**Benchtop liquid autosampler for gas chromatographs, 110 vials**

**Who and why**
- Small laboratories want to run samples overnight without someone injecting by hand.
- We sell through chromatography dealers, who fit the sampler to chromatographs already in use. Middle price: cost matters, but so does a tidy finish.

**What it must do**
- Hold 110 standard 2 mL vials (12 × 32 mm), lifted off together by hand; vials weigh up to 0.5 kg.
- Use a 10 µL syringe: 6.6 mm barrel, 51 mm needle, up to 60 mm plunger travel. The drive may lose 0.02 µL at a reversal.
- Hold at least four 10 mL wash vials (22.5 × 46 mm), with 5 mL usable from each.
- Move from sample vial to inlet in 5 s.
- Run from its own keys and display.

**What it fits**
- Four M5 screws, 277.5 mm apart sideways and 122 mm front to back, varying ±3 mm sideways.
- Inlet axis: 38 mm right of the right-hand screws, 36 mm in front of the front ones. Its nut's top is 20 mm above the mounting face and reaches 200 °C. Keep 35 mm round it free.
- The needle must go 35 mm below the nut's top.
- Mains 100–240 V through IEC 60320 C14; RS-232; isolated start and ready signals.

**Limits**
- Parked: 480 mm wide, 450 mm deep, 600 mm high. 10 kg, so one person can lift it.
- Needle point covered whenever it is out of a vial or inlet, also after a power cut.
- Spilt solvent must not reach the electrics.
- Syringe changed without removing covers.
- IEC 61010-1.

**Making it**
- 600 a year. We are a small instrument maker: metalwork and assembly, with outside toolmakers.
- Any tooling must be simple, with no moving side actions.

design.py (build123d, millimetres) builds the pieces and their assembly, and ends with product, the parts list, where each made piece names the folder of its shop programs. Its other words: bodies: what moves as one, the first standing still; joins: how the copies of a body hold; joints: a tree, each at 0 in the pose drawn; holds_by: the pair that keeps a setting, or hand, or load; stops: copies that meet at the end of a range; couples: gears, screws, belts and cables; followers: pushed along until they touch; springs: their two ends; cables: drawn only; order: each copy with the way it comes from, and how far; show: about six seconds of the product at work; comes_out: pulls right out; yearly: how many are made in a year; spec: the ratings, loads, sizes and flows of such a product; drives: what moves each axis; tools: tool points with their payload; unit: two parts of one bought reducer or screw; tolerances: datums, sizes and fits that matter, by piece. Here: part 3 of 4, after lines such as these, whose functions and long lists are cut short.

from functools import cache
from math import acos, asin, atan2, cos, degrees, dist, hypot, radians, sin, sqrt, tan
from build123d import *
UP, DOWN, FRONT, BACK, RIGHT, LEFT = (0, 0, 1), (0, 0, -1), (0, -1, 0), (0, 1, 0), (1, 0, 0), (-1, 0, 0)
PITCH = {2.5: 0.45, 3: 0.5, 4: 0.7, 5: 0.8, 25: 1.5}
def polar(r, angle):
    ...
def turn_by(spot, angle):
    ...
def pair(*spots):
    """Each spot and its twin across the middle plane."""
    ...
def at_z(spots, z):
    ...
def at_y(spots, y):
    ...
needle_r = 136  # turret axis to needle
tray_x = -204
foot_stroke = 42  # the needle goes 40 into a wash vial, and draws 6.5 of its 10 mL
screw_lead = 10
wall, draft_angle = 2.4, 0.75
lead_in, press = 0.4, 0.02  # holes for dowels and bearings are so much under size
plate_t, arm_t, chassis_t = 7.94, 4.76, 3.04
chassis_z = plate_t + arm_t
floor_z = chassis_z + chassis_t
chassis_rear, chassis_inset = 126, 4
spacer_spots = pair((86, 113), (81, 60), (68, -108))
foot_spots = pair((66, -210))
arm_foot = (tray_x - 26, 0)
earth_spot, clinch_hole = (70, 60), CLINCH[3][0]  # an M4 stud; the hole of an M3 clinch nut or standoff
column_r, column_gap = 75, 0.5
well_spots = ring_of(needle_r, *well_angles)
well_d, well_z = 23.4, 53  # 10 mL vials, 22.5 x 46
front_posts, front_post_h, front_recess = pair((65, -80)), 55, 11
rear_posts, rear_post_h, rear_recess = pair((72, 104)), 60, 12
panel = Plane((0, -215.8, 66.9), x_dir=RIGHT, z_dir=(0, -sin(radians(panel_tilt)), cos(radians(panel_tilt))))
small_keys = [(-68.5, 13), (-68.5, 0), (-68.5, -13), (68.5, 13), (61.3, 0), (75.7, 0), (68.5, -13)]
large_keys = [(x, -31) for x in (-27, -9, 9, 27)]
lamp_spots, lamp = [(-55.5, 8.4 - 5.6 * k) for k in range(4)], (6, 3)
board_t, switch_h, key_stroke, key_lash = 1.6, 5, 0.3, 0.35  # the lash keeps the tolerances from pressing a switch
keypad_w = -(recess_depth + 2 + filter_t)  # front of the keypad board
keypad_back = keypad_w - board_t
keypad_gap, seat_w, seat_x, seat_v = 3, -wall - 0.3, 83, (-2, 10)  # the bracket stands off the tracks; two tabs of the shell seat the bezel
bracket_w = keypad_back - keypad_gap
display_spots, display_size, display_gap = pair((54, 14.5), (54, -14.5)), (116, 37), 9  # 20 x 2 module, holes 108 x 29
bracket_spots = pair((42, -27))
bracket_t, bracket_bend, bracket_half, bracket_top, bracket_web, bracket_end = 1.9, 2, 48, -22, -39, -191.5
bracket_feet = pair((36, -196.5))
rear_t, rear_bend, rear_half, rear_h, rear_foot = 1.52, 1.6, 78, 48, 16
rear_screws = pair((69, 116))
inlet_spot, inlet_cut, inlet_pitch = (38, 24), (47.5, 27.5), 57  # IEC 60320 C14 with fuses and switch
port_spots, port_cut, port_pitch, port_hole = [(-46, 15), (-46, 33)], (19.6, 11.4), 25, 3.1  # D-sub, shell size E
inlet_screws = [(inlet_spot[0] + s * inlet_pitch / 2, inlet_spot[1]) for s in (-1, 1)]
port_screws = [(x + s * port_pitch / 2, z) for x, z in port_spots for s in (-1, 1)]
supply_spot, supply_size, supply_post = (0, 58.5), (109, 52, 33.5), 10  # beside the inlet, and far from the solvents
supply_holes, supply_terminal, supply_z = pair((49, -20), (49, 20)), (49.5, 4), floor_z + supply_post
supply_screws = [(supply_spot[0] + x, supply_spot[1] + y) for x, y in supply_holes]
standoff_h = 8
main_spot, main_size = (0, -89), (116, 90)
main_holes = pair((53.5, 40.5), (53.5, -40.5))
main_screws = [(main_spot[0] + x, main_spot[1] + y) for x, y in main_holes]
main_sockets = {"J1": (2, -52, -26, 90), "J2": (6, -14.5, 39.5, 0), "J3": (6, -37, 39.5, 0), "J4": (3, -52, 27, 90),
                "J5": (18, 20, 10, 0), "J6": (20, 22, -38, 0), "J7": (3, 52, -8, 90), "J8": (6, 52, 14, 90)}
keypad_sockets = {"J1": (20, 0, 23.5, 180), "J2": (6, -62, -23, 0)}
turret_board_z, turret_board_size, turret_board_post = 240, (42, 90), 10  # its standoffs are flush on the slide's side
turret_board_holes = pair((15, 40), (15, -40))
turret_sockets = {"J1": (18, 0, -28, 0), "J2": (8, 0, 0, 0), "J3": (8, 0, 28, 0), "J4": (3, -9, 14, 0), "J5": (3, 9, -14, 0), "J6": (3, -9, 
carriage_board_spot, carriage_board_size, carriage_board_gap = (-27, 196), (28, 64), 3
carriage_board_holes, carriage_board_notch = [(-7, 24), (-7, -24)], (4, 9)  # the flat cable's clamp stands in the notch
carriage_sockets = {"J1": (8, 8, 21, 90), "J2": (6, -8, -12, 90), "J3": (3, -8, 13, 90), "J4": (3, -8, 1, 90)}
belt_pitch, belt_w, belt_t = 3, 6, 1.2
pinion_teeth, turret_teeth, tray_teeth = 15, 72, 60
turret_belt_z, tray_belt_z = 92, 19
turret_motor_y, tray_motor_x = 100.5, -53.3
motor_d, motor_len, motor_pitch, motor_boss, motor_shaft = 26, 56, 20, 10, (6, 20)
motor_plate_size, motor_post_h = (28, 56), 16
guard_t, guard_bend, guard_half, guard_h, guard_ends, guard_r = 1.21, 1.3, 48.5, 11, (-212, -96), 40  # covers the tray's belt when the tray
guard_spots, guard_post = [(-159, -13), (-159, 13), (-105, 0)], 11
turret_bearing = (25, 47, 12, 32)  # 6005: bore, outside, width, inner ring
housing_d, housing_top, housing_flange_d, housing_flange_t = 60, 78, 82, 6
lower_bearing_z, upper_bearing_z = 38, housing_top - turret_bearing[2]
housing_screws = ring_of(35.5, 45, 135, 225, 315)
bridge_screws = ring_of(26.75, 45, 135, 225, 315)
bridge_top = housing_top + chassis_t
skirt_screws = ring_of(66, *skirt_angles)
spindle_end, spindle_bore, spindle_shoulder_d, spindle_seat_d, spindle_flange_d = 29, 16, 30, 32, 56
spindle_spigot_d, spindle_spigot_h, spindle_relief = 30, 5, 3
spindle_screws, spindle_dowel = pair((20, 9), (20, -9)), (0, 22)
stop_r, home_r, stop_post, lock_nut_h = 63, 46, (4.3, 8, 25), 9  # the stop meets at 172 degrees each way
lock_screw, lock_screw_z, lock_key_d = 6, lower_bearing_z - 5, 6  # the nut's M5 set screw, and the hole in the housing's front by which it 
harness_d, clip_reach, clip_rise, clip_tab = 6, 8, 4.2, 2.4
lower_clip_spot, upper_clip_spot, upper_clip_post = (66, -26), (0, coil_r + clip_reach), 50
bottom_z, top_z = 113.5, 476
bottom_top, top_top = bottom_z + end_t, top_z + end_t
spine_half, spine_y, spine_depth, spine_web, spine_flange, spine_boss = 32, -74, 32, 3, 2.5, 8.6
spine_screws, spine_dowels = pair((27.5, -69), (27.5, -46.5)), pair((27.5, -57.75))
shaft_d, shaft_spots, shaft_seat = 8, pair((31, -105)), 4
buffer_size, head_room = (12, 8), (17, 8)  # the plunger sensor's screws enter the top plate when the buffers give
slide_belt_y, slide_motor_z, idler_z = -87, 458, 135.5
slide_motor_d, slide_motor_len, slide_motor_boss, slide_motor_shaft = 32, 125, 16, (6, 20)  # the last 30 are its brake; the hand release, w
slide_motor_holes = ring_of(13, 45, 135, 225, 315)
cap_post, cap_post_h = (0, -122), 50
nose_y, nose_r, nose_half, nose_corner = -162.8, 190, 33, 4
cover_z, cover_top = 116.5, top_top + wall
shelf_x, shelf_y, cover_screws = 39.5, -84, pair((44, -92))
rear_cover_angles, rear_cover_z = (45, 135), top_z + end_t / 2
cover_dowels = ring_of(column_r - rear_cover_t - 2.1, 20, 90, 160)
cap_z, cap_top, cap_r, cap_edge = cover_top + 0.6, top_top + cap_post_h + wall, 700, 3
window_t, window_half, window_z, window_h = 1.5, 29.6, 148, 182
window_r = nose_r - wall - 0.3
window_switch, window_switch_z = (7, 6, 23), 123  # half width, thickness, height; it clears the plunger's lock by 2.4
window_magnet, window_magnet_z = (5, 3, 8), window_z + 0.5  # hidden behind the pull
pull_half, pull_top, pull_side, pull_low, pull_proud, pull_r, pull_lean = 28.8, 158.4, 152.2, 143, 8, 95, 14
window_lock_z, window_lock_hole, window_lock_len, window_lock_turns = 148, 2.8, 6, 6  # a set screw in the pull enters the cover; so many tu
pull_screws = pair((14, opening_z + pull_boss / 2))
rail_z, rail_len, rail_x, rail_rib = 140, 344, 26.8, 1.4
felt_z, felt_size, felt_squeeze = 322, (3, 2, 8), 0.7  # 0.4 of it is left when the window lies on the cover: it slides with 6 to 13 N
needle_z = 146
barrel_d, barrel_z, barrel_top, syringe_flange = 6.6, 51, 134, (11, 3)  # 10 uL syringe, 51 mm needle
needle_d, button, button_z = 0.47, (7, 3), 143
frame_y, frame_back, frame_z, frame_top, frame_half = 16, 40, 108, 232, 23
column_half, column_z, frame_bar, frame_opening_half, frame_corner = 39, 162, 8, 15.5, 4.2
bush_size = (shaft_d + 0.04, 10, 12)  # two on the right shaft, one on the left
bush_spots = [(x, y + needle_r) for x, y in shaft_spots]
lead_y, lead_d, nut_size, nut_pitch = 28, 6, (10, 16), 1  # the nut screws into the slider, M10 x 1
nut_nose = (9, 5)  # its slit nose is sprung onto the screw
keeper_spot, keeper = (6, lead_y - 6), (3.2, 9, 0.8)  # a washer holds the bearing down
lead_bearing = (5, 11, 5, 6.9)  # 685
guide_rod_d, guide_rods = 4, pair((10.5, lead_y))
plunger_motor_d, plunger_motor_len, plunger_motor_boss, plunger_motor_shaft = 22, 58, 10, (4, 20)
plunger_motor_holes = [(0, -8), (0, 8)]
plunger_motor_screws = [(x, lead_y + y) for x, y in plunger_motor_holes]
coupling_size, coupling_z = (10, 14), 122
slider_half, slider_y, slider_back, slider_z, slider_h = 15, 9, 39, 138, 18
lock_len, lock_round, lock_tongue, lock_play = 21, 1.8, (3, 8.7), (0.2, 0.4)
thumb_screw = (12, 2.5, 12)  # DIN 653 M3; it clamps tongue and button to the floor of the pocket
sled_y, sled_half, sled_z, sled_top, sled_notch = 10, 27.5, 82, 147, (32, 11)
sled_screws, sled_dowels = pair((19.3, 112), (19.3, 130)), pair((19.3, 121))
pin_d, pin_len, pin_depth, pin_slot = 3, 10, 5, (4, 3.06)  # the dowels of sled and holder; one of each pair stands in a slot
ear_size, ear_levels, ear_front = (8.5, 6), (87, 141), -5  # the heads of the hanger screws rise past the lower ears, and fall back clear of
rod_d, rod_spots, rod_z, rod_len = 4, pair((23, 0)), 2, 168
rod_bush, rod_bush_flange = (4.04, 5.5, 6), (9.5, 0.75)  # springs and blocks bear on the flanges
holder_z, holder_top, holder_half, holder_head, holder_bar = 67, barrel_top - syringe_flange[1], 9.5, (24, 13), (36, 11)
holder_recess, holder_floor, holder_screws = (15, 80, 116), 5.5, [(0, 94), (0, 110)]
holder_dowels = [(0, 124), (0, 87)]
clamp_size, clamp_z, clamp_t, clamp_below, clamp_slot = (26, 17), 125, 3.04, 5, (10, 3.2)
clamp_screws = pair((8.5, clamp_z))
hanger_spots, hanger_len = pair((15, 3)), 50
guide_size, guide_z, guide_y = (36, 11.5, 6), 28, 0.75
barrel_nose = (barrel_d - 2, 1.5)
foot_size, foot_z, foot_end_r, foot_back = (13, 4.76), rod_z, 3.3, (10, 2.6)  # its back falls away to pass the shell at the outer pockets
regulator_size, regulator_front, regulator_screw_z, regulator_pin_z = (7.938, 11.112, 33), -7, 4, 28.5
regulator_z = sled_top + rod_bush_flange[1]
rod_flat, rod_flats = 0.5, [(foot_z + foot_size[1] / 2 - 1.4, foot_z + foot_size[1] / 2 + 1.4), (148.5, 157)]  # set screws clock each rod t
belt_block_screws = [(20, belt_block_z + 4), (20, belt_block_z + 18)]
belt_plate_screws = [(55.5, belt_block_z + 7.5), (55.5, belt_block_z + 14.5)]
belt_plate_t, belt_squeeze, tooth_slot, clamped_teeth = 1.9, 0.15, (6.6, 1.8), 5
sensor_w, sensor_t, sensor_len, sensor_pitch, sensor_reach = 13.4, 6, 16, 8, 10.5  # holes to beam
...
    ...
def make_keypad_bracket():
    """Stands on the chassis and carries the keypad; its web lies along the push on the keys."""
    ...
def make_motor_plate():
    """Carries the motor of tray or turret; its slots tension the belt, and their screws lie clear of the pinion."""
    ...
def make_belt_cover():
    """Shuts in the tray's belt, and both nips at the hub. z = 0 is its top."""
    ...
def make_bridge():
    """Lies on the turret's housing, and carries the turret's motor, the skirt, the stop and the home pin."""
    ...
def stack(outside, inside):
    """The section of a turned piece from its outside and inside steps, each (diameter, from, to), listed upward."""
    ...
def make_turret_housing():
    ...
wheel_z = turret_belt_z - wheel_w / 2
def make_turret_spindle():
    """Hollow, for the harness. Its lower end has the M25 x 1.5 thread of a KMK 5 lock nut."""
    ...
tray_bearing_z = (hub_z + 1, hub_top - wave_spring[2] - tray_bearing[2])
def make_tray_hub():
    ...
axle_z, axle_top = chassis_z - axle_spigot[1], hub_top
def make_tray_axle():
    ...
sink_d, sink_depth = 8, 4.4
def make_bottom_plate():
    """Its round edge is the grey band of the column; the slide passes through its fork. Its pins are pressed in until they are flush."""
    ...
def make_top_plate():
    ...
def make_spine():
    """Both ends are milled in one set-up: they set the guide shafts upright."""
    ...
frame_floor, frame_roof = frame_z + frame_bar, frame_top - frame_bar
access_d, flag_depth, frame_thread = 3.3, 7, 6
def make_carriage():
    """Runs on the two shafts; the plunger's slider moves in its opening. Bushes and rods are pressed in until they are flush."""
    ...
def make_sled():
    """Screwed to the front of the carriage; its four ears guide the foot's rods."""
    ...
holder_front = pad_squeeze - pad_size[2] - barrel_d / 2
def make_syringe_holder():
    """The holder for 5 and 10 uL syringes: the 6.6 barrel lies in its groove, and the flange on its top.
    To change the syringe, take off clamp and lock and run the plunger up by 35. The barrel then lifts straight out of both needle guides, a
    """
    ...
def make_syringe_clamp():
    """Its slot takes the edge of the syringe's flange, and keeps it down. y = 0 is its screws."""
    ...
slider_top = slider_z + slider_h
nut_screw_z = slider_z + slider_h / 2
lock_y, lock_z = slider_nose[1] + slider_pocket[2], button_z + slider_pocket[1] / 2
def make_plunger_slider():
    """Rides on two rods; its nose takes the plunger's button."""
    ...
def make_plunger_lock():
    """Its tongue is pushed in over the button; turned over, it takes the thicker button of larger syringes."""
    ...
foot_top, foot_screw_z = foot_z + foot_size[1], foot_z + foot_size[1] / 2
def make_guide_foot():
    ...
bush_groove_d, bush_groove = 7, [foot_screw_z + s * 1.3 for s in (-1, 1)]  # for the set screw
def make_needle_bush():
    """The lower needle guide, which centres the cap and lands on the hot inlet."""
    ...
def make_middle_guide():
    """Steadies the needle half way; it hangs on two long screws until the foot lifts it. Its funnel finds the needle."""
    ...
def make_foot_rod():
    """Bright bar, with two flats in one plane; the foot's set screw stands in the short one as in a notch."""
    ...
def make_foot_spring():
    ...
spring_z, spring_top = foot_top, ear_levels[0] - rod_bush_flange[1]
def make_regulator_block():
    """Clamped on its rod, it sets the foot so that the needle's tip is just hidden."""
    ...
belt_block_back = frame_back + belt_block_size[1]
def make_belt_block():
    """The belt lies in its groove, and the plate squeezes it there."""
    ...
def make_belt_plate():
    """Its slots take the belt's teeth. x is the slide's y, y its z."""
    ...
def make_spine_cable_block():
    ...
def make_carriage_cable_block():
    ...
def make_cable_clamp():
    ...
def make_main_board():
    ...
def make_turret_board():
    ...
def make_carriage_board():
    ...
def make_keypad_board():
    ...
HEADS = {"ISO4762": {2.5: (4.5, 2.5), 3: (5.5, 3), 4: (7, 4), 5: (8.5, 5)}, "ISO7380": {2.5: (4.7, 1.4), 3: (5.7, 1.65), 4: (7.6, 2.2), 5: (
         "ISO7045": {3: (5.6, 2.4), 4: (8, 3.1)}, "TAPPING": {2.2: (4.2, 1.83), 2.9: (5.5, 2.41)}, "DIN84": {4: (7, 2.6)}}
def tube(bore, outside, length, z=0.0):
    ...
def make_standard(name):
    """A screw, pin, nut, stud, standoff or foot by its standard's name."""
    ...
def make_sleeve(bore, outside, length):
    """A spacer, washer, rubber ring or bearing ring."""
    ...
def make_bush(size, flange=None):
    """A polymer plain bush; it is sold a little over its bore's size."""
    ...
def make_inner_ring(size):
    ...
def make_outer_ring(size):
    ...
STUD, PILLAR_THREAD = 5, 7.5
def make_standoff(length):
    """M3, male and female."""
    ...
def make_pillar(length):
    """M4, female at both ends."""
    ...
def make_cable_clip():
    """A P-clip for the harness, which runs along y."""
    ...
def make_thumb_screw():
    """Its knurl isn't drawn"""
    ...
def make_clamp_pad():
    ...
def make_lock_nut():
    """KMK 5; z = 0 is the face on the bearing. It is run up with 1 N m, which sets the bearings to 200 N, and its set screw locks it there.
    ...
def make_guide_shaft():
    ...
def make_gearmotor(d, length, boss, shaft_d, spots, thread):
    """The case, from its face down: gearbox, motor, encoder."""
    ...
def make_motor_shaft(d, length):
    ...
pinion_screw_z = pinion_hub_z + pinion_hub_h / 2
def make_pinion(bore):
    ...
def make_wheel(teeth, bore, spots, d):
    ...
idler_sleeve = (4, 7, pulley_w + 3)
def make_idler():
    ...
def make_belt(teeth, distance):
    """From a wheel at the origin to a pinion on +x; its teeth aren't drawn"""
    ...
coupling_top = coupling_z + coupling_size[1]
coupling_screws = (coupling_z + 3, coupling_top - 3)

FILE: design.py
lead_z, lead_top, lead_bearing_z = frame_z + plunger_motor_shaft[1] + 1, frame_top - 0.3, frame_top - lead_bearing[2]


@cache
def make_coupling():
    """Slit, so that motor and screw needn't be in line."""
    (d, h), middle = coupling_size, (coupling_z + coupling_top) / 2
    with BuildPart() as coupling:
        tube(plunger_motor_shaft[0], d, h, coupling_z)
        for z, side in ((-1.2, 1), (0, -1), (1.2, 1)):
            block((-d, d), (-side * 0.3 * d, side * d), (middle + z - 0.2, middle + z + 0.2), Mode.SUBTRACT)
        holes([(coupling_size[0] / 2, 0, z) for z in coupling_screws], RIGHT, 3, coupling_size[0] / 2)
    return coupling.part


@cache
def make_lead_screw():
    """Its steep thread isn't drawn"""
    journal = plunger_motor_shaft[0]
    with BuildPart() as screw:
        turned(stack([(journal, lead_z, coupling_top), (lead_d, coupling_top, lead_bearing_z), (lead_bearing[0], lead_bearing_z, lead_top)], [(0, lead_z, lead_top)]))
        block((journal / 2 - 0.5, journal), (-journal, journal), (lead_z, coupling_top - 0.5), Mode.SUBTRACT)
    return screw.part


@cache
def make_lead_nut():
    with BuildPart() as nut:
        tube(lead_d + 0.1, *nut_size)
        tube(lead_d + 0.1, *nut_nose, nut_size[1])
        block((-0.4, 0.4), (-lead_d, lead_d), (nut_size[1], nut_size[1] + nut_nose[1]), Mode.SUBTRACT)
    return nut.part


@cache
def make_collar_ring():
    with BuildPart() as ring:
        tube(rod_d, 8, 5)
        holes([(0, -4, 2.5)], FRONT, 2.5, 4)
    return ring.part


@cache
def make_fork_sensor():
    """Lies flat; the beam crosses the origin, and the holes lie toward -y."""
    tip = 2.5
    with BuildPart() as sensor:
        block((-sensor_w / 2, sensor_w / 2), (tip - sensor_len, tip), (0, sensor_t))
        block((-3, 3), (tip - 6, tip), (0, sensor_t), Mode.SUBTRACT)
        through(sensor_holes(0, -sensor_reach), 3.2, sensor_t)
    return sensor.part


@cache
def make_angle_sensor():
    """Its fork stands on the origin, and the holes lie toward +y."""
    with BuildPart() as sensor:
        block((-sensor_w / 2, sensor_w / 2), (-3, angle_sensor_reach + 3), (0, angle_sensor_foot))
        block((-sensor_w / 2, sensor_w / 2), (-3, 3), (0, angle_sensor_h))
        block((-3, 3), (-3, 3), (angle_sensor_h - 6.5, angle_sensor_h), Mode.SUBTRACT)
        through(sensor_holes(0, angle_sensor_reach), 3.2, angle_sensor_foot)
    return sensor.part


@cache
def make_syringe():
    with BuildPart() as syringe:
        r, flange = barrel_d / 2, barrel_top - syringe_flange[1]
        turned([(0, 0), (needle_d / 2, 1), (needle_d / 2, barrel_z), (barrel_nose[0] / 2, barrel_z), (r, barrel_z + barrel_nose[1]), (r, flange), (syringe_flange[0] / 2, flange), (syringe_flange[0] / 2, barrel_top),
                (0.45, barrel_top), (0.45, barrel_z + 6), (0, barrel_z + 6)])
    return syringe.part


@cache
def make_plunger():
    with BuildPart() as plunger:
        turned([(0, barrel_z + 6.1), (0.4, barrel_z + 6.1), (0.4, button_z), (button[0] / 2, button_z), (button[0] / 2, button_z + button[1], 0.5), (0, button_z + button[1])])
    return plunger.part


vial_h, vial_lip, vial_cap_z = 46, 42.4, 40


@cache
def make_wash_vial():
    with BuildPart() as vial:
        turned([(0, 0), (11.25, 0, 1.5), (11.25, 35.5, 3), (8.3, 37.5, 1), (8.3, vial_lip), (10, vial_lip), (10, vial_h), (6.3, vial_h), (6.3, 36.5), (10.1, 34, 2), (10.1, 1.2, 1), (0, 1.2)])
    return vial.part


@cache
def make_vial_cap(funnel):
    """With a pre-pierced septum."""
    top = vial_h + 2.2
    crest = [(7.3, top), (6.8, top + 4.5, 0.8), (3.8, top + 4.5), (1.5, top - 1)] if funnel else [(3.2, top), (3.2, top - 1)]
    with BuildPart() as cap:
        turned([(10, vial_lip), (9.5, vial_lip), (9.5, vial_lip - 0.8), (10.2, vial_cap_z), (11.2, vial_cap_z), (11.2, top, 0.8), *crest, (0.4, top - 1), (0.4, vial_h), (10, vial_h)])
    return cap.part


@cache
def make_supply():
    """Encapsulated, with screw terminals at both ends: mains on +x."""
    length, width, h = supply_size
    with BuildPart() as supply:
        block((-length / 2, length / 2), (-width / 2, width / 2), (0, 3))
        block((11 - length / 2, length / 2 - 11), (-width / 2, width / 2), (3, h))
        block((1 - length / 2, length / 2 - 1), (-10, 10), (3, 16))
        through(supply_holes, 3.5, 3)
        holes(at_z(pair(supply_terminal, (supply_terminal[0], -supply_terminal[1])), 16), UP, 3.5, 7)
    return supply.part


inlet_depth, inlet_well, port_depth = 27, (8, 24.4, 16.4, 15), 10


@cache
def make_inlet():
    """z = 0 is the panel's outside. IEC 60320 C14."""
    x, w, h, deep = inlet_well
    with BuildPart() as inlet:
        with BuildSketch():
            RectangleRounded(inlet_pitch + 8, 31, 2)
        extrude(amount=2)
        through(pair((inlet_pitch / 2, 0)), 3.2, 2)
        block((0.4 - inlet_cut[0] / 2, inlet_cut[0] / 2 - 0.4), (0.4 - inlet_cut[1] / 2, inlet_cut[1] / 2 - 0.4), (-inlet_depth, 0))
        block((x - w / 2, x + w / 2), (-h / 2, h / 2), (2 - deep, 2), Mode.SUBTRACT)
        block((-21, -11), (-7, 7), (2, 5))
    return inlet.part


@cache
def make_mains_plug():
    """IEC 60320 C13."""
    _, w, h, deep = inlet_well
    with BuildPart() as plug:
        block((-w / 2, w / 2), (-h / 2 - press, h / 2 + press), (-deep, 1))
        for z, size in ((1, (27, 20)), (20, (24, 18)), (34, (12, 12))):
            with BuildSketch(Plane.XY.offset(z)):
                RectangleRounded(*size, 4)
        loft(ruled=True)
        posts([(0, 0)], 5, 34, 48, -3)
    return plug.part


@cache
def make_port():
    """D-sub, shell size E, with M3 inserts; z = 0 is the panel's inside."""
    inserts = pair((port_pitch / 2, 0))
    with BuildPart() as port:
        with BuildSketch():
            RectangleRounded(31, 12.6, 2)
        extrude(amount=-1)
        posts(inserts, 2.5, -4.5, 0)
        holes(at_z(inserts, 0), UP, 3, 4.5)
        extrude(outline(symmetric([(7.2, -4, 2), (8.4, 4, 2)])), 6)
        extrude(outline(symmetric([(8, -5, 2), (9.3, 5, 2)])), -port_depth)
    return port.part


@cache
def make_earth_lug():
    with BuildPart() as lug:
        tube(4.3, 8, 0.8)
        block((-2, 2), (3, 14), (0, 0.8))
        block((-2, 2), (7, 14), (0, 3.5))
    return lug.part


display_z = keypad_back - display_gap - board_t


@cache
def make_display():
    with BuildPart() as display:
        block((-display_size[0] / 2, display_size[0] / 2), (-display_size[1] / 2, display_size[1] / 2), (0, board_t))
        block((-47.5, 47.5), (-12.5, 12.5), (board_t, board_t + display_gap - 0.5))
        block((-45, -27), (10, 16), (-6, 0))
        through(display_spots, 3.5, board_t)
    return display.part


@cache
def make_key_switch():
    with BuildPart() as switch:
        block((-3, 3), (-3, 3), (0, 3.5))
        posts([(0, 0)], 1.8, 2 - key_stroke, 3.5, mode=Mode.SUBTRACT)
    return switch.part


@cache
def make_switch_stem():
    with BuildPart() as stem:
        posts([(0, 0)], 1.75, 2, switch_h)
    return stem.part


SOCKETS = {2: ("JST VH header, 10 A", (7.9, 8.5, 16.5)), 18: ("JST PHD header, 3 A", (19.9, 5, 9.5)), 20: ("box header 2.54", (33, 8.9, 14))}
SOCKETS |= {ways: ("JST PH header, 2 A", (2 * ways + 1.9, 4.5, 8)) for ways in (3, 6, 8)}


@cache
def make_socket(ways):
    """A keyed socket with its plug in it."""
    length, width, h = SOCKETS[ways][1]
    with BuildPart() as socket:
        block((-length / 2, length / 2), (-width / 2, width / 2), (0, 0.68 * h))
        block((0.8 - length / 2, length / 2 - 0.8), (0.8 - width / 2, width / 2 - 0.8), (0, h))
        block((-1.5, 1.5), (0, width / 2), (0, 0.85 * h))
    return socket.part


# ---- Places

def frame(point, x, z):
    return Location(Plane(point, x_dir=x, z_dir=z))


def set_in(place, points, way, part):
    """Copies of a screw, pin or post at these points of a place, looking that way."""
    return [place * seat(p, way) * part for p in points]


def on_board(place, socket):
    _, x, y, angle = socket
    return place * Pos(x, y, board_t) * Rot(0, 0, angle)


base, keypad, slide, tray = Pos(), panel.location, Pos(0, -needle_r, needle_z), Pos(tray_x, 0, 0)
rear = Pos(0, chassis_rear, floor_z)
motor_plate_z = floor_z + motor_post_h
turret_motor = Pos(0, turret_motor_y, bridge_top)
tray_motor = frame((tray_motor_x, 0, motor_plate_z + chassis_t), BACK, DOWN)
slide_motor = frame((0, spine_y + spine_web, slide_motor_z), RIGHT, FRONT)
plunger_motor = slide * Pos(0, lead_y, frame_z)
lead_axis = slide * Pos(0, lead_y, 0) * Rot(0, 0, -90)
turret_pinion = turret_motor * frame((0, 0, turret_belt_z - bridge_top), RIGHT, DOWN)
tray_pinion = tray_motor * Pos(0, 0, motor_plate_z + chassis_t - tray_belt_z)
slide_pinion = slide_motor * Pos(0, 0, spine_y + spine_web - slide_belt_y)
idler = frame((0, slide_belt_y, idler_z), UP, FRONT)
idler_spacer = (4.3, 10, spine_y - slide_belt_y - idler_sleeve[2] / 2)
main_board = Pos(*main_spot, floor_z + standoff_h)
turret_board = frame((0, spine_y + turret_board_post, turret_board_z), LEFT, BACK)
carriage_board = slide * frame((carriage_board_spot[0], frame_back + carriage_board_gap, carriage_board_spot[1]), LEFT, BACK)
spine_block = Pos(-spine_half, spine_y + spine_depth, spine_block_z)
carriage_block = slide * Pos(-spine_half, frame_back + carriage_block_deep, carriage_block_z)
keypad_under = keypad * frame((0, 0, keypad_w), RIGHT, DOWN)
inlet = rear * frame((inlet_spot[0], 0, inlet_spot[1]), LEFT, BACK)
plug = inlet * Pos(inlet_well[0], 0, 2)
washer_size, set_screw, collar_size = (5.5, 18, 2), 4, (8, 5)
collar_z = ear_levels[1] - foot_stroke - collar_size[1]
nut_z = slider_z + (slider_h - nut_size[1]) / 2
guide_rod_len, touch_pin_len = 122, 22
sensor_top = floor_z - chassis_t + tray_sensor_gap
window_back = on_crown(window_r - window_t, pull_screws[1][0] + 2)[1]
lower_clip = frame((*lower_clip_spot, floor_z + standoff_h), LEFT, UP)
upper_clip = frame((*upper_clip_spot, bottom_top + upper_clip_post), FRONT, UP)
harness_bush, nut_screw, rest_screw_z = (spindle_bore - 2, spindle_bore, 10), 6, dish_z - tray_rest_gap - HEADS["DIN84"][4][1]
guard_top, window_lock = chassis_z + guard_post + guard_t, (0, nose_y + wall - 0.2 - window_lock_len, window_lock_z)
motor_holes = tuple(pair((motor_pitch / 2, 0)))
rail_places, felt_places = [[Pos(0, 0, z) * Rot(0, turn, 0) for turn in (0, 180)] for z in (rail_z + rail_len / 2, felt_z)]
keypad_socket = {ref: (ways, x, -y, a) for ref, (ways, x, y, a) in keypad_sockets.items()}
sockets = [(main_board, socket) for socket in main_sockets.values()] + [(turret_board, socket) for socket in turret_sockets.values()]
sockets += [(carriage_board, socket) for socket in carriage_sockets.values()] + [(keypad_under, socket) for socket in keypad_socket.values()]


def sockets_of(ways):
    return [on_board(place, socket) * make_socket(ways) for place, socket in sockets if socket[0] == ways]


if __name__ == "__main__":
    m3x6, m3x8, m3x10, m3x16, m3x25 = [make_standard(f"ISO7380 M3x{length}") for length in (6, 8, 10, 16, 25)]
    m4x12, m4x16, m4x30, m5x12 = [make_standard(f"ISO7380 {size}") for size in ("M4x12", "M4x16", "M4x30", "M5x12")]
    cap_screw, pan_screw, grub = make_standard("ISO4762 M4x16"), make_standard("ISO7045 M4x8"), make_standard(f"ISO4026 M3x{set_screw}")
    dowel, long_tapper, small_grub = make_standard("ISO2338 4x16"), make_standard("TAPPING 2.9x13"), make_standard("ISO4026 M2.5x3")
    pin, rod_bearing = make_standard(f"ISO2338 {pin_d}x{pin_len}"), make_bush(rod_bush, rod_bush_flange)
    clinch_nut, stop_nut, buffer = make_standard("CLINCH M3"), make_standard("ISO10511 M4"), make_sleeve(shaft_d - 0.2, *buffer_size)
    gearmotor, motor_spindle = make_gearmotor(motor_d, motor_len, motor_boss, motor_shaft[0], motor_holes, 3), make_motor_shaft(*motor_shaft)
    assembly = Compound(children=[
        # Chassis
        base * make_mounting_plate(),  # Mounting plate-1
        Pos(0, 0, plate_t) * make_tray_arm(),  # Tray arm-1
        *set_in(base, at_z(spacer_spots, plate_t), UP, make_chassis_spacer()),  # Chassis spacer
        Pos(0, 0, chassis_z) * make_chassis(),  # Chassis-1
        *set_in(base, at_z(spacer_spots, floor_z), UP, m4x12),  # Chassis screw
        *set_in(base, at_z(foot_spots, chassis_z), UP, make_standard("FOOT 20x12.7")),  # Rubber foot
        Pos(*arm_foot, plate_t) * make_standard("FOOT 16x7.9"),  # Tray arm foot-1
        rear * make_rear_panel(),  # Rear panel-1
        *set_in(base, at_z(rear_screws, floor_z + rear_t), UP, m3x6),  # Rear panel screw
        inlet * make_inlet(),  # Mains inlet-1
        plug * make_mains_plug(),  # Mains plug-1
        *set_in(rear, at_y(inlet_screws, 2), BACK, m3x6),  # Inlet screw
        *set_in(rear, at_y(inlet_screws, -rear_t), FRONT, clinch_nut),  # Inlet nut
        *[rear * frame(p, LEFT, BACK) * make_port() for p in at_y(port_spots, -rear_t)],  # D-sub port
        *set_in(rear, at_y(port_screws, 0), BACK, make_standoff(5)),  # Jack screw
        Pos(*earth_spot, chassis_z) * make_standard("STUD M4x10"),  # Earth stud-1
        Pos(*earth_spot, floor_z) * make_earth_lug(),  # Earth lug-1
        Pos(*earth_spot, floor_z + 0.8) * stop_nut,  # Earth nut-1
        *set_in(base, at_z(supply_screws, floor_z), UP, make_standoff(supply_post)),  # Supply standoff
        Pos(*supply_spot, supply_z) * make_supply(),  # Power supply-1
        *set_in(base, at_z(supply_screws, supply_z + 3), UP, m3x8),  # Supply screw
        *set_in(base, at_z(main_screws, floor_z), UP, make_standoff(standoff_h)),  # Main board standoff
        main_board * make_main_board(),  # Main board-1
        *set_in(main_board, at_z(main_holes, board_t), UP, m3x6),  # Main board screw
        *sockets_of(2),  # Socket 2-way
        *sockets_of(3),  # Socket 3-way
        *sockets_of(6),  # Socket 6-way
        *sockets_of(8),  # Socket 8-way
        *sockets_of(18),  # Socket 18-way
        *sockets_of(20),  # Socket 20-way
        # Base shell and keypad
        *set_in(base, at_z(front_posts, floor_z), UP, make_pillar(front_post_h)),  # Front standoff
        *set_in(base, at_z(rear_posts, floor_z), UP, make_pillar(rear_post_h)),  # Rear standoff
        *set_in(base, at_z(front_posts + rear_posts + tray_motor_posts, chassis_z), DOWN, pan_screw),  # Standoff screw
        base * make_base_shell(),  # Base shell-1
        *set_in(base, at_z(front_posts, floor_z + front_post_h + wall) + at_z(rear_posts, floor_z + rear_post_h + wall), UP, pan_screw),  # Shell screw
        keypad * make_bezel(),  # Bezel-1
        *[keypad * Pos(*p) * make_small_key() for p in small_keys],  # Small key
        *[keypad * Pos(*p) * make_large_key() for p in large_keys],  # Large key
        *[keypad * frame((x, y + lamp[1] / 2, keypad_w), RIGHT, FRONT) * make_light_guide() for x, y in lamp_spots],  # Light guide
        keypad * Pos(0, 0, keypad_w) * make_display_filter(),  # Display filter-1
        keypad * Pos(0, 0, keypad_back) * make_keypad_board(),  # Keypad board-1
        *set_in(keypad, at_z(small_keys + large_keys, keypad_w), UP, make_key_switch()),  # Key switch
        *set_in(keypad, at_z(small_keys + large_keys, keypad_w), UP, make_switch_stem()),  # Switch stem
        *set_in(keypad, at_z(display_spots, keypad_back), DOWN, make_sleeve(3.2, 6, display_gap)),  # Display spacer
        keypad * Pos(0, 0, display_z) * make_display(),  # Display-1
        *set_in(keypad, at_z(display_spots, display_z), DOWN, make_standard("TAPPING 2.9x19")),  # Display screw
        base * make_keypad_bracket(),  # Keypad bracket-1
        *set_in(keypad, at_z(bracket_spots, keypad_back), DOWN, make_sleeve(3.2, 6, keypad_gap)),  # Keypad spacer
        *set_in(keypad, at_z(bracket_spots, bracket_w - bracket_t), DOWN, long_tapper),  # Keypad screw
        *set_in(base, at_z(bracket_feet, floor_z + bracket_t), UP, clinch_nut),  # Bracket nut
        *set_in(base, at_z(bracket_feet, chassis_z), DOWN, m3x8),  # Bracket screw
        *set_in(base, at_z(well_spots, well_z), UP, make_wash_vial()),  # Wash vial
        *set_in(base, at_z(well_spots[:2] + well_spots[3:4], well_z), UP, make_vial_cap(True)),  # Solvent cap
        Pos(*well_spots[2], well_z) * make_vial_cap(True),  # Waste cap-1
        Pos(*well_spots[4], well_z) * make_vial_cap(False),  # Plain cap-1
        # Tray joint
        tray * make_tray_axle(),  # Tray axle-1
        *[tray * seat((0, 0, z), way) * make_sleeve(*washer_size) for z, way in ((plate_t, DOWN), (hub_top, UP))],  # Axle washer
        *[tray * seat((0, 0, z), way) * m5x12 for z, way in ((plate_t - washer_size[2], DOWN), (hub_top + washer_size[2], UP))],  # Axle screw
        *[tray * Pos(0, 0, z) * make_inner_ring(tray_bearing) for z in tray_bearing_z],  # Tray bearing inner ring
        *[tray * Pos(0, 0, z) * make_outer_ring(tray_bearing) for z in tray_bearing_z],  # Tray bearing outer ring
        tray * Pos(0, 0, axle_top - wave_spring[2]) * make_sleeve(*wave_spring),  # Tray bearing spring-1
        tray * make_tray_hub(),  # Tray hub-1
        *[tray * Rot(0, 0, a) * seat((drive_reach, 0, drive_z), LEFT) * make_standard("ISO2338 4x10") for a in drive_angles],  # Drive pin
        tray * Pos(0, 0, tray_belt_z) * make_wheel(tray_teeth, hub_seat_d, tuple(hub_screws), 3),  # Tray pulley-1
        *set_in(tray, at_z(hub_screws, hub_z), DOWN, m3x16),  # Tray pulley screw
        tray * Pos(0, 0, tray_belt_z) * make_belt(tray_teeth, tray_motor_x - tray_x),  # Tray belt-1
        *set_in(base, at_z(tray_motor_posts, floor_z), UP, make_pillar(motor_post_h)),  # Motor standoff
        *[place * make_motor_plate() for place in (Pos(tray_motor_x, 0, motor_plate_z), turret_motor * Rot(0, 0, 90))],  # Motor plate
        *set_in(base, at_z(tray_motor_posts, motor_plate_z + chassis_t) + at_z(turret_motor_posts, bridge_top + chassis_t), UP, pan_screw),  # Motor plate screw
        tray_motor * gearmotor,  # Tray motor-1
        tray_motor * motor_spindle,  # Tray motor shaft-1
        *set_in(tray_motor, at_z(motor_holes, chassis_t), UP, m3x8),  # Tray motor screw
        tray_pinion * make_pinion(motor_shaft[0]),  # Tray pinion-1
        tray_pinion * seat((motor_shaft[0] / 2 - 0.5 + set_screw, 0, pinion_screw_z), RIGHT) * grub,  # Tray pinion set screw-1
        *set_in(base, at_z(tray_sensor_screws, chassis_z), UP, make_sleeve(3.2, 6, tray_sensor_gap)),  # Sensor spacer
        Pos(*tray_sensor, sensor_top) * make_angle_sensor(),  # Tray sensor-1
        *set_in(base, at_z(tray_sensor_screws, sensor_top + angle_sensor_foot), UP, m3x16),  # Tray sensor screw
        *set_in(base, at_z(tray_rests, rest_screw_z), UP, make_standard("DIN84 M4x16")),  # Tray rest
        *set_in(base, at_z(tray_rests, chassis_z), UP, make_standard("ISO4032 M4")),  # Tray rest nut
        *set_in(base, at_z(guard_spots, chassis_z), UP, make_sleeve(3.2, 6, guard_post)),  # Belt cover spacer
        Pos(0, 0, guard_top) * make_belt_cover(),  # Belt cover-1
        *set_in(base, at_z(guard_spots, guard_top), UP, m3x16),  # Belt cover screw
        # Tray
        tray * make_dish(),  # Tray dish-1
        *[tray * Pos(0, 0, tray_z) * Rot(0, 0, a) * make_tray_sector() for a in sector_angles],  # Tray sector
        *set_in(tray, at_z([turn_by(sector_screw, a) for a in sector_angles], dish_top - wall), DOWN, make_standard("TAPPING 2.9x9.5")),  # Sector screw
        tray * Pos(0, 0, tray_z) * make_collar(),  # Tray collar-1
        tray * Pos(0, 0, tray_z + collar_t) * make_grip(),  # Tray grip-1
        *set_in(tray, at_z(grip_screws, tray_z - wall), DOWN, long_tapper),  # Grip screw
        # Turret joint
        base * make_turret_housing(),  # Turret housing-1
        *set_in(base, at_z(housing_screws, 0), DOWN, make_standard("ISO10642 M5x25")),  # Housing screw
        *[Pos(0, 0, z) * make_outer_ring(turret_bearing) for z in (lower_bearing_z, upper_bearing_z)],  # Turret bearing outer ring
        *[Pos(0, 0, z) * make_inner_ring(turret_bearing) for z in (lower_bearing_z, upper_bearing_z)],  # Turret bearing inner ring
        base * make_turret_spindle(),  # Turret spindle-1
        Pos(0, 0, lower_bearing_z) * make_lock_nut(),  # Lock nut-1
        seat((0, -turret_bearing[0] / 2 - lock_screw, lock_screw_z), FRONT) * make_standard(f"ISO4026 M5x{lock_screw}"),  # Lock nut set screw-1
        Pos(0, 0, turret_belt_z) * make_wheel(turret_teeth, spindle_seat_d, tuple(spindle_screws), 4),  # Turret pulley-1
        *set_in(base, at_z(spindle_screws, wheel_z), DOWN, m4x16),  # Turret pulley screw
        Pos(*spindle_dowel, bottom_z - 8) * dowel,  # Spindle dowel-1
        Pos(0, 0, housing_top) * make_bridge(),  # Bridge-1
        *set_in(base, at_z(bridge_screws, bridge_top), UP, m3x8),  # Bridge screw
        *set_in(base, at_z(turret_motor_posts, housing_top), DOWN, make_standard("CLINCH M4")),  # Motor plate nut
        Pos(0, stop_r, bridge_top) * make_sleeve(*stop_post),  # Stop post-1
        Pos(0, stop_r, bridge_top + stop_post[2] - buffer_size[1]) * buffer,  # Turret buffer-1
        Pos(0, stop_r, bridge_top + stop_post[2]) * make_standard("ISO7380 M4x35"),  # Stop screw-1
        seat((0, stop_r, housing_top), DOWN) * stop_nut,  # Stop nut-1
        *[seat((0, 0, z), way) * make_sleeve(*harness_bush) for z, way in ((spindle_end, UP), (bottom_z + spindle_spigot_h, DOWN))],  # Harness bush
        lower_clip * Pos(0, 0, -standoff_h) * make_standoff(standoff_h),  # Lower clip standoff-1
        upper_clip * Pos(0, 0, -upper_clip_post) * make_standoff(upper_clip_post),  # Upper clip standoff-1
        *[place * make_cable_clip() for place in (lower_clip, upper_clip)],  # Harness clip
        *[place * Pos(0, 0, clip_tab) * m3x8 for place in (lower_clip, upper_clip)],  # Harness clip screw
        Pos(0, home_r, housing_top) * make_standard("ISO2338 3x28"),  # Turret home pin-1
        turret_motor * gearmotor,  # Turret motor-1
        turret_motor * motor_spindle,  # Turret motor shaft-1
        *set_in(turret_motor, at_z(motor_holes, chassis_t), UP, m3x8),  # Turret motor screw
        turret_pinion * make_pinion(motor_shaft[0]),  # Turret pinion-1
        turret_pinion * seat((motor_shaft[0] / 2 - 0.5 + set_screw, 0, pinion_screw_z), RIGHT) * grub,  # Turret pinion set screw-1
        Pos(0, 0, turret_belt_z) * Rot(0, 0, 90) * make_belt(turret_teeth, turret_motor_y),  # Turret belt-1
        base * make_skirt(),  # Skirt-1
        *set_in(base, at_z(skirt_screws, bridge_top + wall), UP, m3x6),  # Skirt screw
        # Turret frame
        Pos(0, 0, bottom_z) * make_bottom_plate(),  # Bottom plate-1
        *set_in(base, at_z(spindle_screws, bottom_top), UP, cap_screw),  # Spindle screw
        seat((0, -stop_r, bottom_top), DOWN) * make_standard("ISO2338 6x24"),  # Stop pin-1
        frame((0, home_r, bottom_z), FRONT, DOWN) * make_angle_sensor(),  # Turret sensor-1
        *set_in(base, at_z(turret_sensor_screws, bottom_z - angle_sensor_foot), DOWN, m3x10),  # Turret sensor screw
        *set_in(base, at_z(cover_dowels, bottom_z), UP, dowel),  # Cover dowel
        Pos(0, 0, bottom_top) * make_spine(),  # Spine-1
        *set_in(base, at_z(spine_dowels, bottom_top - 8) + at_z(spine_dowels, top_z - 8), UP, dowel),  # Spine dowel

        *set_in(base, at_z(spine_screws, bottom_z + sink_depth), DOWN, cap_screw),  # Lower spine screw
        Pos(0, 0, top_z) * make_top_plate(),  # Top plate-1
        *set_in(base, at_z(spine_screws, top_top), UP, cap_screw),  # Upper spine screw
        *set_in(base, at_z(shaft_spots, bottom_top - shaft_seat), UP, make_guide_shaft()),  # Guide shaft
        *set_in(base, at_z(shaft_spots, bottom_z), DOWN, m4x12),  # Shaft screw
        *set_in(base, at_z(shaft_spots, bottom_top) + at_z(shaft_spots, top_z - buffer_size[1]), UP, buffer),  # Slide buffer
        slide_motor * make_gearmotor(slide_motor_d, slide_motor_len, slide_motor_boss, slide_motor_shaft[0], tuple(slide_motor_holes), 3),  # Slide motor-1
        slide_motor * make_motor_shaft(*slide_motor_shaft),  # Slide motor shaft-1
        *set_in(base, at_y(slide_motor_screws, spine_y), FRONT, m3x8),  # Slide motor screw
        slide_pinion * make_pinion(slide_motor_shaft[0]),  # Slide pinion-1
        slide_pinion * seat((slide_motor_shaft[0] / 2 - 0.5 + set_screw, 0, pinion_screw_z), RIGHT) * grub,  # Slide pinion set screw-1
        idler * make_idler(),  # Idler-1
        idler * Pos(0, 0, -idler_sleeve[2] / 2) * make_sleeve(*idler_sleeve),  # Idler sleeve-1
        seat((0, spine_y, idler_z), FRONT) * make_sleeve(*idler_spacer),  # Idler spacer-1
        idler * Pos(0, 0, idler_sleeve[2] / 2) * m4x30,  # Idler screw-1
        seat((0, spine_y + spine_web, idler_z), BACK) * stop_nut,  # Idler nut-1
        idler * make_belt(pinion_teeth, slide_motor_z - idler_z),  # Slide belt-1
        *set_in(base, at_y(turret_board_screws, spine_y), BACK, make_standard(f"STANDOFF M3x{turret_board_post}")),  # Turret board standoff
        turret_board * make_turret_board(),  # Turret board-1
        *set_in(turret_board, at_z(turret_board_holes, board_t), UP, m3x6),  # Turret board screw
        spine_block * make_spine_cable_block(),  # Spine cable block-1
        *set_in(spine_block, [(-cable_block_w, y, z) for y, z in spine_block_screws], LEFT, m3x25),  # Cable block screw
        *[place * frame((0, 0, 0), RIGHT, BACK) * make_cable_clamp() for place in (spine_block, carriage_block)],  # Cable clamp
        *set_in(spine_block, at_y(cable_screws, cable_clamp_t), BACK, m3x8),  # Spine clamp screw
        Pos(*slide_sensor, top_top) * Rot(0, 0, 180) * make_fork_sensor(),  # Slide sensor-1
        *set_in(base, at_z(slide_sensor_screws, top_top + sensor_t), UP, m3x10),  # Slide sensor screw
        # Turret covers
        Pos(0, 0, cover_z) * make_front_cover(),  # Front cover-1
        Pos(0, 0, cover_z) * make_trim(),  # Trim-1
        *set_in(base, at_z(cover_screws, cover_z - wall), DOWN, m3x10),  # Lower cover screw
        *set_in(base, at_z(cover_screws, top_top), UP, m3x16),  # Upper cover screw
        Pos(0, 0, window_z) * make_window(),  # Window-1
        Pos(0, 0, window_switch_z) * make_bonded(window_switch, nose_r - wall),  # Window switch-1
        Pos(0, 0, window_magnet_z) * make_bonded(window_magnet, window_r - window_t),  # Window magnet-1
        Pos(0, 0, pull_top) * make_pull(),  # Window pull-1
        *set_in(base, at_y(pull_screws, window_back), BACK, make_standard("TAPPING 2.2x6.5")),  # Pull screw
        *[place * make_window_rail() for place in rail_places],  # Window rail
        *[place * make_felt() for place in felt_places],  # Felt strip
        seat(window_lock, FRONT) * make_standard(f"ISO4026 M2.5x{window_lock_len}"),  # Window lock screw-1
        Pos(0, 0, bottom_top) * make_rear_cover(),  # Rear cover-1
        *[seat((*polar(column_r, a), rear_cover_z), (*polar(1, a), 0)) * m3x8 for a in rear_cover_angles],  # Rear cover screw
        Pos(*cap_post, top_top) * make_standoff(cap_post_h),  # Cap standoff-1
        Pos(0, 0, cap_z) * make_cap(),  # Cap-1
        Pos(0, 0, cap_z) * badge_place * make_badge(),  # Badge-1
        Pos(*cap_post, cap_top) * m3x8,  # Cap screw-1
        # Needle slide
        slide * make_carriage(),  # Carriage-1
        *set_in(slide, at_z(bush_spots[1:], column_z) + at_z(bush_spots, frame_top - bush_size[2]), UP, make_bush(bush_size)),  # Slide bush
        slide * Pos(*slide_flag, frame_top - flag_depth) * make_standard("ISO2338 3x30"),  # Slide home pin-1
        slide * make_belt_block(),  # Belt block-1
        *set_in(slide, at_y(belt_block_screws, belt_block_back), BACK, m3x25),  # Belt block screw
        slide * frame((belt_face_x - belt_plate_t, 0, 0), BACK, RIGHT) * make_belt_plate(),  # Belt plate-1
        *set_in(slide, [(belt_face_x - belt_plate_t, y, z) for y, z in belt_plate_screws], LEFT, m3x8),  # Belt plate screw
        *set_in(slide, at_y(carriage_board_screws, frame_back), BACK, make_sleeve(3.2, 6, carriage_board_gap)),  # Carriage board spacer
        carriage_board * make_carriage_board(),  # Carriage board-1
        *set_in(carriage_board, at_z(carriage_board_holes, board_t), UP, m3x10),  # Carriage board screw
        carriage_block * make_carriage_cable_block(),  # Carriage cable block-1
        *set_in(carriage_block, at_y(cable_screws, cable_clamp_t), BACK, m3x16),  # Carriage clamp screw
        slide * Pos(*plunger_flag, frame_top) * Rot(0, 0, 180) * make_fork_sensor(),  # Plunger sensor-1
        *set_in(slide, at_z(plunger_sensor_screws, frame_top + sensor_t), UP, m3x10),  # Plunger sensor screw
        slide * frame((touch_flag[0], frame_y, touch_flag[1]), RIGHT, FRONT) * make_fork_sensor(),  # Touch sensor-1
        *set_in(slide, at_y(touch_sensor_screws, frame_y - sensor_t), FRONT, m3x10),  # Touch sensor screw
        *set_in(slide, at_y(sled_dowels, frame_y + pin_depth), FRONT, pin),  # Sled dowel
        slide * make_sled(),  # Sled-1
        *set_in(slide, at_y(sled_screws, sled_y), FRONT, m3x10),  # Sled screw
        *set_in(slide, at_z(rod_spots, spring_top), UP, rod_bearing),  # Lower rod bush
        *set_in(slide, at_z(rod_spots, regulator_z), DOWN, rod_bearing),  # Upper rod bush
        *set_in(slide, at_y(holder_dowels, frame_y), FRONT, pin),  # Holder dowel
        slide * make_syringe_holder(),  # Syringe holder-1
        *set_in(slide, at_y(holder_screws, holder_floor), FRONT, m3x10),  # Holder screw
        slide * make_syringe(),  # Syringe-1
        slide * frame((0, holder_front, clamp_z), RIGHT, FRONT) * make_syringe_clamp(),  # Syringe clamp-1
        slide * frame((0, holder_front, clamp_z), RIGHT, FRONT) * make_clamp_pad(),  # Clamp pad-1
        *set_in(slide, at_y(clamp_screws, holder_front - clamp_t), FRONT, make_standard("ISO4762 M4x12")),  # Clamp screw
        # Plunger drive
        plunger_motor * make_gearmotor(plunger_motor_d, plunger_motor_len, plunger_motor_boss, plunger_motor_shaft[0], tuple(plunger_motor_holes), 2.5),  # Plunger motor-1
        lead_axis * Pos(0, 0, frame_z) * make_motor_shaft(*plunger_motor_shaft),  # Plunger motor shaft-1
        *set_in(slide, at_z(plunger_motor_screws, frame_floor), UP, make_standard("ISO4762 M2.5x12")),  # Plunger motor screw
        lead_axis * make_coupling(),  # Coupling-1
        *set_in(lead_axis, [(plunger_motor_shaft[0] / 2 - 0.5 + set_screw, 0, z) for z in coupling_screws], RIGHT, grub),  # Coupling set screw
        lead_axis * make_lead_screw(),  # Lead screw-1
        lead_axis * Pos(0, 0, nut_z) * make_lead_nut(),  # Lead nut-1
        lead_axis * Pos(0, 0, lead_bearing_z) * make_inner_ring(lead_bearing),  # Lead bearing inner ring-1
        lead_axis * Pos(0, 0, lead_bearing_z) * make_outer_ring(lead_bearing),  # Lead bearing outer ring-1
        slide * Pos(*keeper_spot, frame_top) * make_sleeve(*keeper),  # Bearing keeper-1
        slide * Pos(*keeper_spot, frame_top + keeper[2]) * m3x6,  # Keeper screw-1
        *set_in(slide, at_z(guide_rods, frame_top - guide_rod_len), UP, make_standard(f"ISO2338 {guide_rod_d}x{guide_rod_len}")),  # Guide rod
        slide * make_plunger_slider(),  # Plunger slider-1
        slide * seat((0, lead_y + nut_size[0] / 2 + nut_screw, nut_screw_z), BACK) * make_standard(f"ISO4026 M3x{nut_screw}"),  # Nut set screw-1
        slide * Pos(*plunger_flag, slider_top - flag_depth - 1) * make_standard("ISO2338 3x24"),  # Plunger home pin-1
        slide * make_plunger(),  # Syringe plunger-1
        slide * frame((0, lock_y, lock_z), RIGHT, FRONT) * make_plunger_lock(),  # Plunger lock-1
        slide * Pos(0, 0, button_z + button[1] + lock_tongue[0] + thumb_screw[2]) * make_thumb_screw(),  # Plunger lock screw-1
        # Needle guides
        *set_in(slide, at_z(rod_spots, 0), UP, make_foot_rod()),  # Foot rod
        slide * Pos(0, 0, foot_z) * make_guide_foot(),  # Guide foot-1
        slide * make_needle_bush(),  # Needle bush-1
        slide * seat((0, -bush_groove_d / 2 - 3, foot_screw_z), FRONT) * small_grub,  # Bush set screw-1
        *set_in(slide, [(x, rod_flat - rod_d / 2 - 3, foot_screw_z) for x, _ in rod_spots], FRONT, small_grub),  # Foot set screw
        *set_in(slide, at_z(rod_spots, spring_z), UP, make_foot_spring()),  # Foot spring
        *set_in(slide, at_z(rod_spots, collar_z), UP, make_collar_ring()),  # Rod collar
        *set_in(slide, [(x, -rod_d / 2 - 3, collar_z + collar_size[1] / 2) for x, _ in rod_spots], FRONT, small_grub),  # Collar set screw
        *set_in(slide, at_z(rod_spots, regulator_z), UP, make_regulator_block()),  # Regulator block
        *set_in(slide, [(x, rod_flat - rod_d / 2 - set_screw, regulator_z + regulator_screw_z) for x, _ in rod_spots], FRONT, grub),  # Regulator set screw
        slide * seat((touch_flag[0], regulator_front, touch_flag[1]), BACK) * make_standard(f"ISO2338 3x{touch_pin_len}"),  # Touch pin-1
        slide * Pos(0, 0, guide_z) * make_middle_guide(),  # Middle guide-1
        *set_in(slide, at_z(hanger_spots, holder_z + holder_bar[1]), UP, make_standard(f"ISO4762 M3x{hanger_len}")),  # Hanger screw
        *set_in(slide, at_z(hanger_spots, guide_z + guide_size[2]), UP, make_standard("ISO4032 M3")),  # Hanger nut
    ])


# ---- The product

WHITE, BLUE, CREAM, BRIGHT, BLACK = "#dfdfe2 plastic", "#2b4a7a plastic", "#e6dfce plastic", "aluminium", "black plastic"
ALLOY, SHEET, ACETAL, ANODISED = "aluminium 6061-T6", "aluminium 5052-H32", "acetal (POM)", "black anodised aluminium"
made = {
    "Mounting plate": (ALLOY, "#d8d6d0 paint"), "Tray arm": (ALLOY, BRIGHT), "Chassis": (SHEET, BRIGHT), "Chassis spacer": (ALLOY, BRIGHT), "Rear panel": (SHEET, BRIGHT),
    "Base shell": ("PP V0", WHITE), "Bezel": ("ABS", WHITE), "Small key": ("ABS", BLUE), "Large key": ("ABS", "#9a9da2 plastic"), "Light guide": ("acrylic", "clear"),
    "Display filter": ("acrylic", "#0c1436 clear"), "Keypad bracket": (SHEET, BRIGHT), "Skirt": ("PP V0", WHITE),
    "Main board": ("FR4", "green plastic"), "Keypad board": ("FR4", "green plastic"), "Turret board": ("FR4", "green plastic"), "Carriage board": ("FR4", "green plastic"),
    "Tray axle": ("stainless steel 303", "stainless steel"), "Tray hub": (ALLOY, BRIGHT), "Motor plate": (SHEET, BRIGHT), "Belt cover": (SHEET, BRIGHT),
    "Tray dish": ("ABS", BLUE), "Tray sector": ("ABS", CREAM), "Tray collar": ("ABS", BLUE), "Tray grip": ("ABS", BLUE),
    "Turret housing": (ALLOY, BRIGHT), "Turret spindle": (ALLOY, BRIGHT), "Bridge": (SHEET, BRIGHT),
    "Bottom plate": (ALLOY, BRIGHT), "Spine": ("aluminium 6063-T6", ANODISED), "Top plate": (ALLOY, BRIGHT),
    "Front cover": ("ABS", WHITE), "Trim": ("ABS", BLUE), "Rear cover": ("ABS", WHITE), "Cap": ("ABS", WHITE), "Badge": ("ABS", "#dcdcd8 plastic"),
    "Window": ("PC", "#16161a clear"), "Window pull": ("ABS", BLUE), "Window rail": ("ABS", BLACK),
    "Carriage": (ALLOY, ANODISED), "Sled": (ALLOY, ANODISED), "Belt block": (ALLOY, BRIGHT), "Belt plate": (SHEET, BRIGHT),
    "Spine cable block": (ALLOY, BRIGHT), "Carriage cable block": (ALLOY, BRIGHT), "Cable clamp": (SHEET, BRIGHT),
    "Syringe holder": (ALLOY, BRIGHT), "Syringe clamp": (SHEET, BRIGHT), "Plunger slider": (ACETAL, BLACK), "Plunger lock": (ACETAL, BLACK),
    "Foot rod": ("stainless steel 303", "stainless steel"), "Guide foot": (ALLOY, BRIGHT), "Needle bush": ("PTFE", "#ece8dc plastic"),
    "Foot spring": ("stainless steel 304", "stainless steel"), "Regulator block": (ALLOY, BRIGHT), "Middle guide": ("PTFE", "#ece8dc plastic"),
}
# Set screws, and the screws that ride on the slide and go into metal, are fitted with medium thread lock
standard = {
    "ISO7380 M3x6": ["Rear panel screw", "Inlet screw", "Main board screw", "Skirt screw", "Turret board screw", "Keeper screw"],
    "ISO7380 M3x8": ["Tray motor screw", "Bridge screw", "Turret motor screw", "Slide motor screw", "Supply screw", "Rear cover screw", "Cap screw", "Belt plate screw", "Bracket screw",
                     "Harness clip screw", "Spine clamp screw"],
    "ISO7380 M3x10": ["Turret sensor screw", "Slide sensor screw", "Lower cover screw", "Carriage board screw", "Plunger sensor screw", "Touch sensor screw", "Sled screw", "Holder screw"],
    "ISO7380 M3x16": ["Tray pulley screw", "Tray sensor screw", "Belt cover screw", "Upper cover screw", "Carriage clamp screw"], "ISO7380 M3x25": ["Belt block screw", "Cable block screw"],
    "ISO7380 M4x12": ["Chassis screw", "Shaft screw"],
    "ISO7380 M4x16": ["Turret pulley screw"], "ISO7380 M4x30": ["Idler screw"], "ISO7380 M4x35": ["Stop screw"], "ISO7380 M5x12": ["Axle screw"], "ISO10642 M5x25": ["Housing screw"],
    "ISO4762 M2.5x12": ["Plunger motor screw"], f"ISO4762 M3x{hanger_len}": ["Hanger screw"], "ISO4762 M4x12": ["Clamp screw"],
    "ISO4762 M4x16": ["Spindle screw", "Lower spine screw", "Upper spine screw"], "ISO7045 M4x8": ["Standoff screw", "Shell screw", "Motor plate screw"],
    "ISO10511 M4": ["Idler nut", "Stop nut", "Earth nut"], "ISO4032 M4": ["Tray rest nut"], "CLINCH M3": ["Inlet nut", "Bracket nut"], "STUD M4x10": ["Earth stud"],
    "CLINCH M4": ["Motor plate nut"], f"STANDOFF M3x{turret_board_post}": ["Turret board standoff"], f"ISO4026 M2.5x{window_lock_len}": ["Window lock screw"],
    "ISO4032 M3": ["Hanger nut"], "ISO4026 M3x4": ["Tray pinion set screw", "Turret pinion set screw", "Slide pinion set screw", "Coupling set screw", "Regulator set screw"],
    f"ISO4026 M5x{lock_screw}": ["Lock nut set screw"],
    f"ISO4026 M3x{nut_screw}": ["Nut set screw"], "ISO4026 M2.5x3": ["Collar set screw", "Bush set screw", "Foot set screw"], "FOOT 20x12.7": ["Rubber foot"], "FOOT 16x7.9": ["Tray arm foot"],
    "TAPPING 2.2x6.5": ["Pull screw"], "TAPPING 2.9x9.5": ["Sector screw"], "TAPPING 2.9x13": ["Keypad screw", "Grip screw"], "TAPPING 2.9x19": ["Display screw"],
    "ISO2338 4x16": ["Spindle dowel", "Cover dowel", "Spine dowel"], "ISO2338 6x24": ["Stop pin"], f"ISO2338 3x{touch_pin_len}": ["Touch pin"],
    "ISO2338 4x10": ["Drive pin"], f"ISO2338 {pin_d}x{pin_len}": ["Sled dowel", "Holder dowel"],
    "ISO2338 3x24": ["Plunger home pin"], "ISO2338 3x28": ["Turret home pin"], "ISO2338 3x30": ["Slide home pin"],
    "BEARING 6005": ["Turret bearing inner ring", "Turret bearing outer ring"], "BEARING 6001": ["Tray bearing inner ring", "Tray bearing outer ring"],
    "BEARING 685": ["Lead bearing inner ring", "Lead bearing outer ring"],
}


def thread(male, d, start, end, pitch=None):
    return {"male": male, "d": d, "pitch": pitch or PITCH[d], "from": list(start), "to": list(end)}


def bought(name, material, finish, grams=None, threads=None):
    entry = {"bought": name, "material": material, "finish": finish, "grams": grams, "threads": threads}
    return {key: value for key, value in entry.items() if value}


def standoff(length):
    ends = [thread(True, 3, (0, 0, 0), (0, 0, -STUD)), thread(False, 3, (0, 0, length), (0, 0, length - min(length - 1, 9)))]
    return bought(f"hexagon standoff M3 x {length}, male-female", "brass C360", "nickel", threads=ends)


def pillar(length):
    ends = [thread(False, 4, (0, 0, 0), (0, 0, PILLAR_THREAD)), thread(False, 4, (0, 0, length), (0, 0, length - PILLAR_THREAD))]
    return bought(f"hexagon standoff M4 x {length}, female-female", "brass C360", "nickel", threads=ends)


def spacer(bore, outside, length, material="aluminium 6061-T6", finish=BRIGHT):
    return bought(f"spacer sleeve {bore:g} x {outside:g} x {length:g}", material, finish)


def motor(axis, name, grams, spots, d):
    tapped_holes = [thread(False, d, (x, y, 0), (x, y, -6)) for x, y in spots]
    return {f"{axis} motor": bought(name, "steel DC01", "zinc steel", grams, tapped_holes), f"{axis} motor shaft": bought(name, "steel C45", "steel")}


def pinion(bore):
    tapped_hole = [thread(False, 3, (bore / 2 + 3.3, 0, pinion_screw_z), (bore / 2, 0, pinion_screw_z))]
    return bought(f"timing pulley HTD 3M, {pinion_teeth} teeth, flanged, bore {bore}", ALLOY, BRIGHT, threads=tapped_hole)


small_motor = "DC planetary gear motor 26 mm, 24 V 7 W, 30:1, 0.25 N m, 6 mm shaft in ball bearings for 140 N, with encoder"
idler_name, screw_name, syringe_name = f"idler pulley HTD 3M, {pinion_teeth} teeth, with ball bearing", f"lead screw {lead_d} x {screw_lead} with preloaded thread-mount nut", "syringe 10 uL, 51 mm needle"
fork_sensor, angle_sensor = [bought(f"slotted optical switch 5 V 20 mA, {kind}, with leads", "PC", BLACK) for kind in ("flat", "upright")]
units = {
    **motor("Turret", small_motor, 140, motor_holes, 3), **motor("Tray", small_motor, 140, motor_holes, 3),
    **motor("Slide", "DC gear motor 32 mm, 24 V 15 W, 14:1, 0.3 N m, with encoder and spring-applied brake 0.04 N m, 24 V 0.2 A, with hand release", 420, slide_motor_holes, 3),
    **motor("Plunger", "DC gear motor 22 mm, 24 V 5 W, 4.4:1, 0.04 N m, with encoder", 90, plunger_motor_holes, 2.5),
    "Turret pinion": pinion(motor_shaft[0]), "Tray pinion": pinion(motor_shaft[0]), "Slide pinion": pinion(slide_motor_shaft[0]),
    "Turret pulley": bought(f"timing pulley HTD 3M, {turret_teeth} teeth, bored {spindle_seat_d} and drilled to order", ALLOY, BRIGHT),
    "Tray pulley": bought(f"timing pulley HTD 3M, {tray_teeth} teeth, bored {hub_seat_d} and drilled to order", ALLOY, BRIGHT),
    **{f"{axis} belt": bought(f"timing belt HTD {length}-3M-{belt_w}", "rubber", "black rubber") for axis, length in (("Turret", 339), ("Tray", 417), ("Slide", 690))},
    "Idler": bought(idler_name, ALLOY, BRIGHT), "Idler sleeve": bought(idler_name, "bearing steel 100Cr6", "steel"), "Idler spacer": spacer(*idler_spacer),
    "Lead screw": bought(screw_name, "stainless steel 304", "stainless steel"),
    "Lead nut": bought(screw_name, ACETAL, "#d9cf9a plastic", threads=[thread(True, nut_size[0], (0, 0, 0), (0, 0, nut_size[1]), nut_pitch)]),
    "Coupling": bought("slit flexible coupling 4 to 4", ALLOY, BRIGHT, threads=[thread(False, 3, (coupling_size[0] / 2, 0, z), (2, 0, z)) for z in coupling_screws]),
    "Lock nut": bought("self-locking bearing nut KMK 5, M25 x 1.5", "steel C45", "blackened steel",
                       threads=[thread(False, 25, (0, 0, 0), (0, 0, -lock_nut_h)), thread(False, 5, *[(0, -r, lock_screw_z - lower_bearing_z) for r in (19, 12.5)])]),
    "Guide shaft": bought("ground shaft 8 h6 x 366, one end tapped M4", "hardened shaft steel", "steel", threads=[thread(False, 4, (0, 0, 0), (0, 0, 10))]),
    "Guide rod": bought(f"ground shaft {guide_rod_d} m6 x {guide_rod_len}", "hardened shaft steel", "steel"),
    "Slide bush": bought("polymer plain bush 8 x 10 x 12", ACETAL, "#d9cf9a plastic"),
    **dict.fromkeys(("Lower rod bush", "Upper rod bush"), bought("flanged polymer plain bush 4 x 5.5 x 6", ACETAL, "#d9cf9a plastic")), "Belt cover spacer": spacer(3.2, 6, guard_post),
    **dict.fromkeys(("Slide buffer", "Turret buffer"), bought("rubber buffer ring 8 x 12 x 8", "rubber NBR", "black rubber")),
    "Rod collar": bought("shaft collar DIN 705 A4", "stainless steel 303", "stainless steel", threads=[thread(False, 2.5, (0, -4, 2.5), (0, -2, 2.5))]),
    "Axle washer": bought("large washer DIN 440 M5", "stainless steel 304", "stainless steel"),
    # Its waves aren't drawn
    "Tray bearing spring": bought(f"crest-to-crest wave spring {wave_spring[0]} x {wave_spring[1]}, free length 7.6, 55 N at {wave_spring[2]}", "stainless spring steel 301", "stainless steel"),
    "Sensor spacer": spacer(3.2, 6, tray_sensor_gap), "Display spacer": spacer(3.2, 6, display_gap, "PA6", WHITE), "Carriage board spacer": spacer(3.2, 6, carriage_board_gap, "PA6", WHITE),
    "Main board standoff": standoff(standoff_h), "Supply standoff": standoff(supply_post), "Cap standoff": standoff(cap_post_h),
    "Front standoff": pillar(front_post_h), "Rear standoff": pillar(rear_post_h), "Motor standoff": pillar(motor_post_h),
    "Jack screw": standoff(5), "Lower clip standoff": standoff(standoff_h), "Upper clip standoff": standoff(upper_clip_post), "Keypad spacer": spacer(3.2, 6, keypad_gap, "PA6", WHITE),
    "Harness clip": bought(f"nylon P-clip for {harness_d} mm cable", "PA6", WHITE), "Harness bush": bought(f"split nylon cable bush for a {spindle_bore} mm hole", "PA6", BLACK),
    "Clamp pad": bought("self-adhesive rubber pad 6 x 8 x 1", "rubber FKM", "black rubber"),
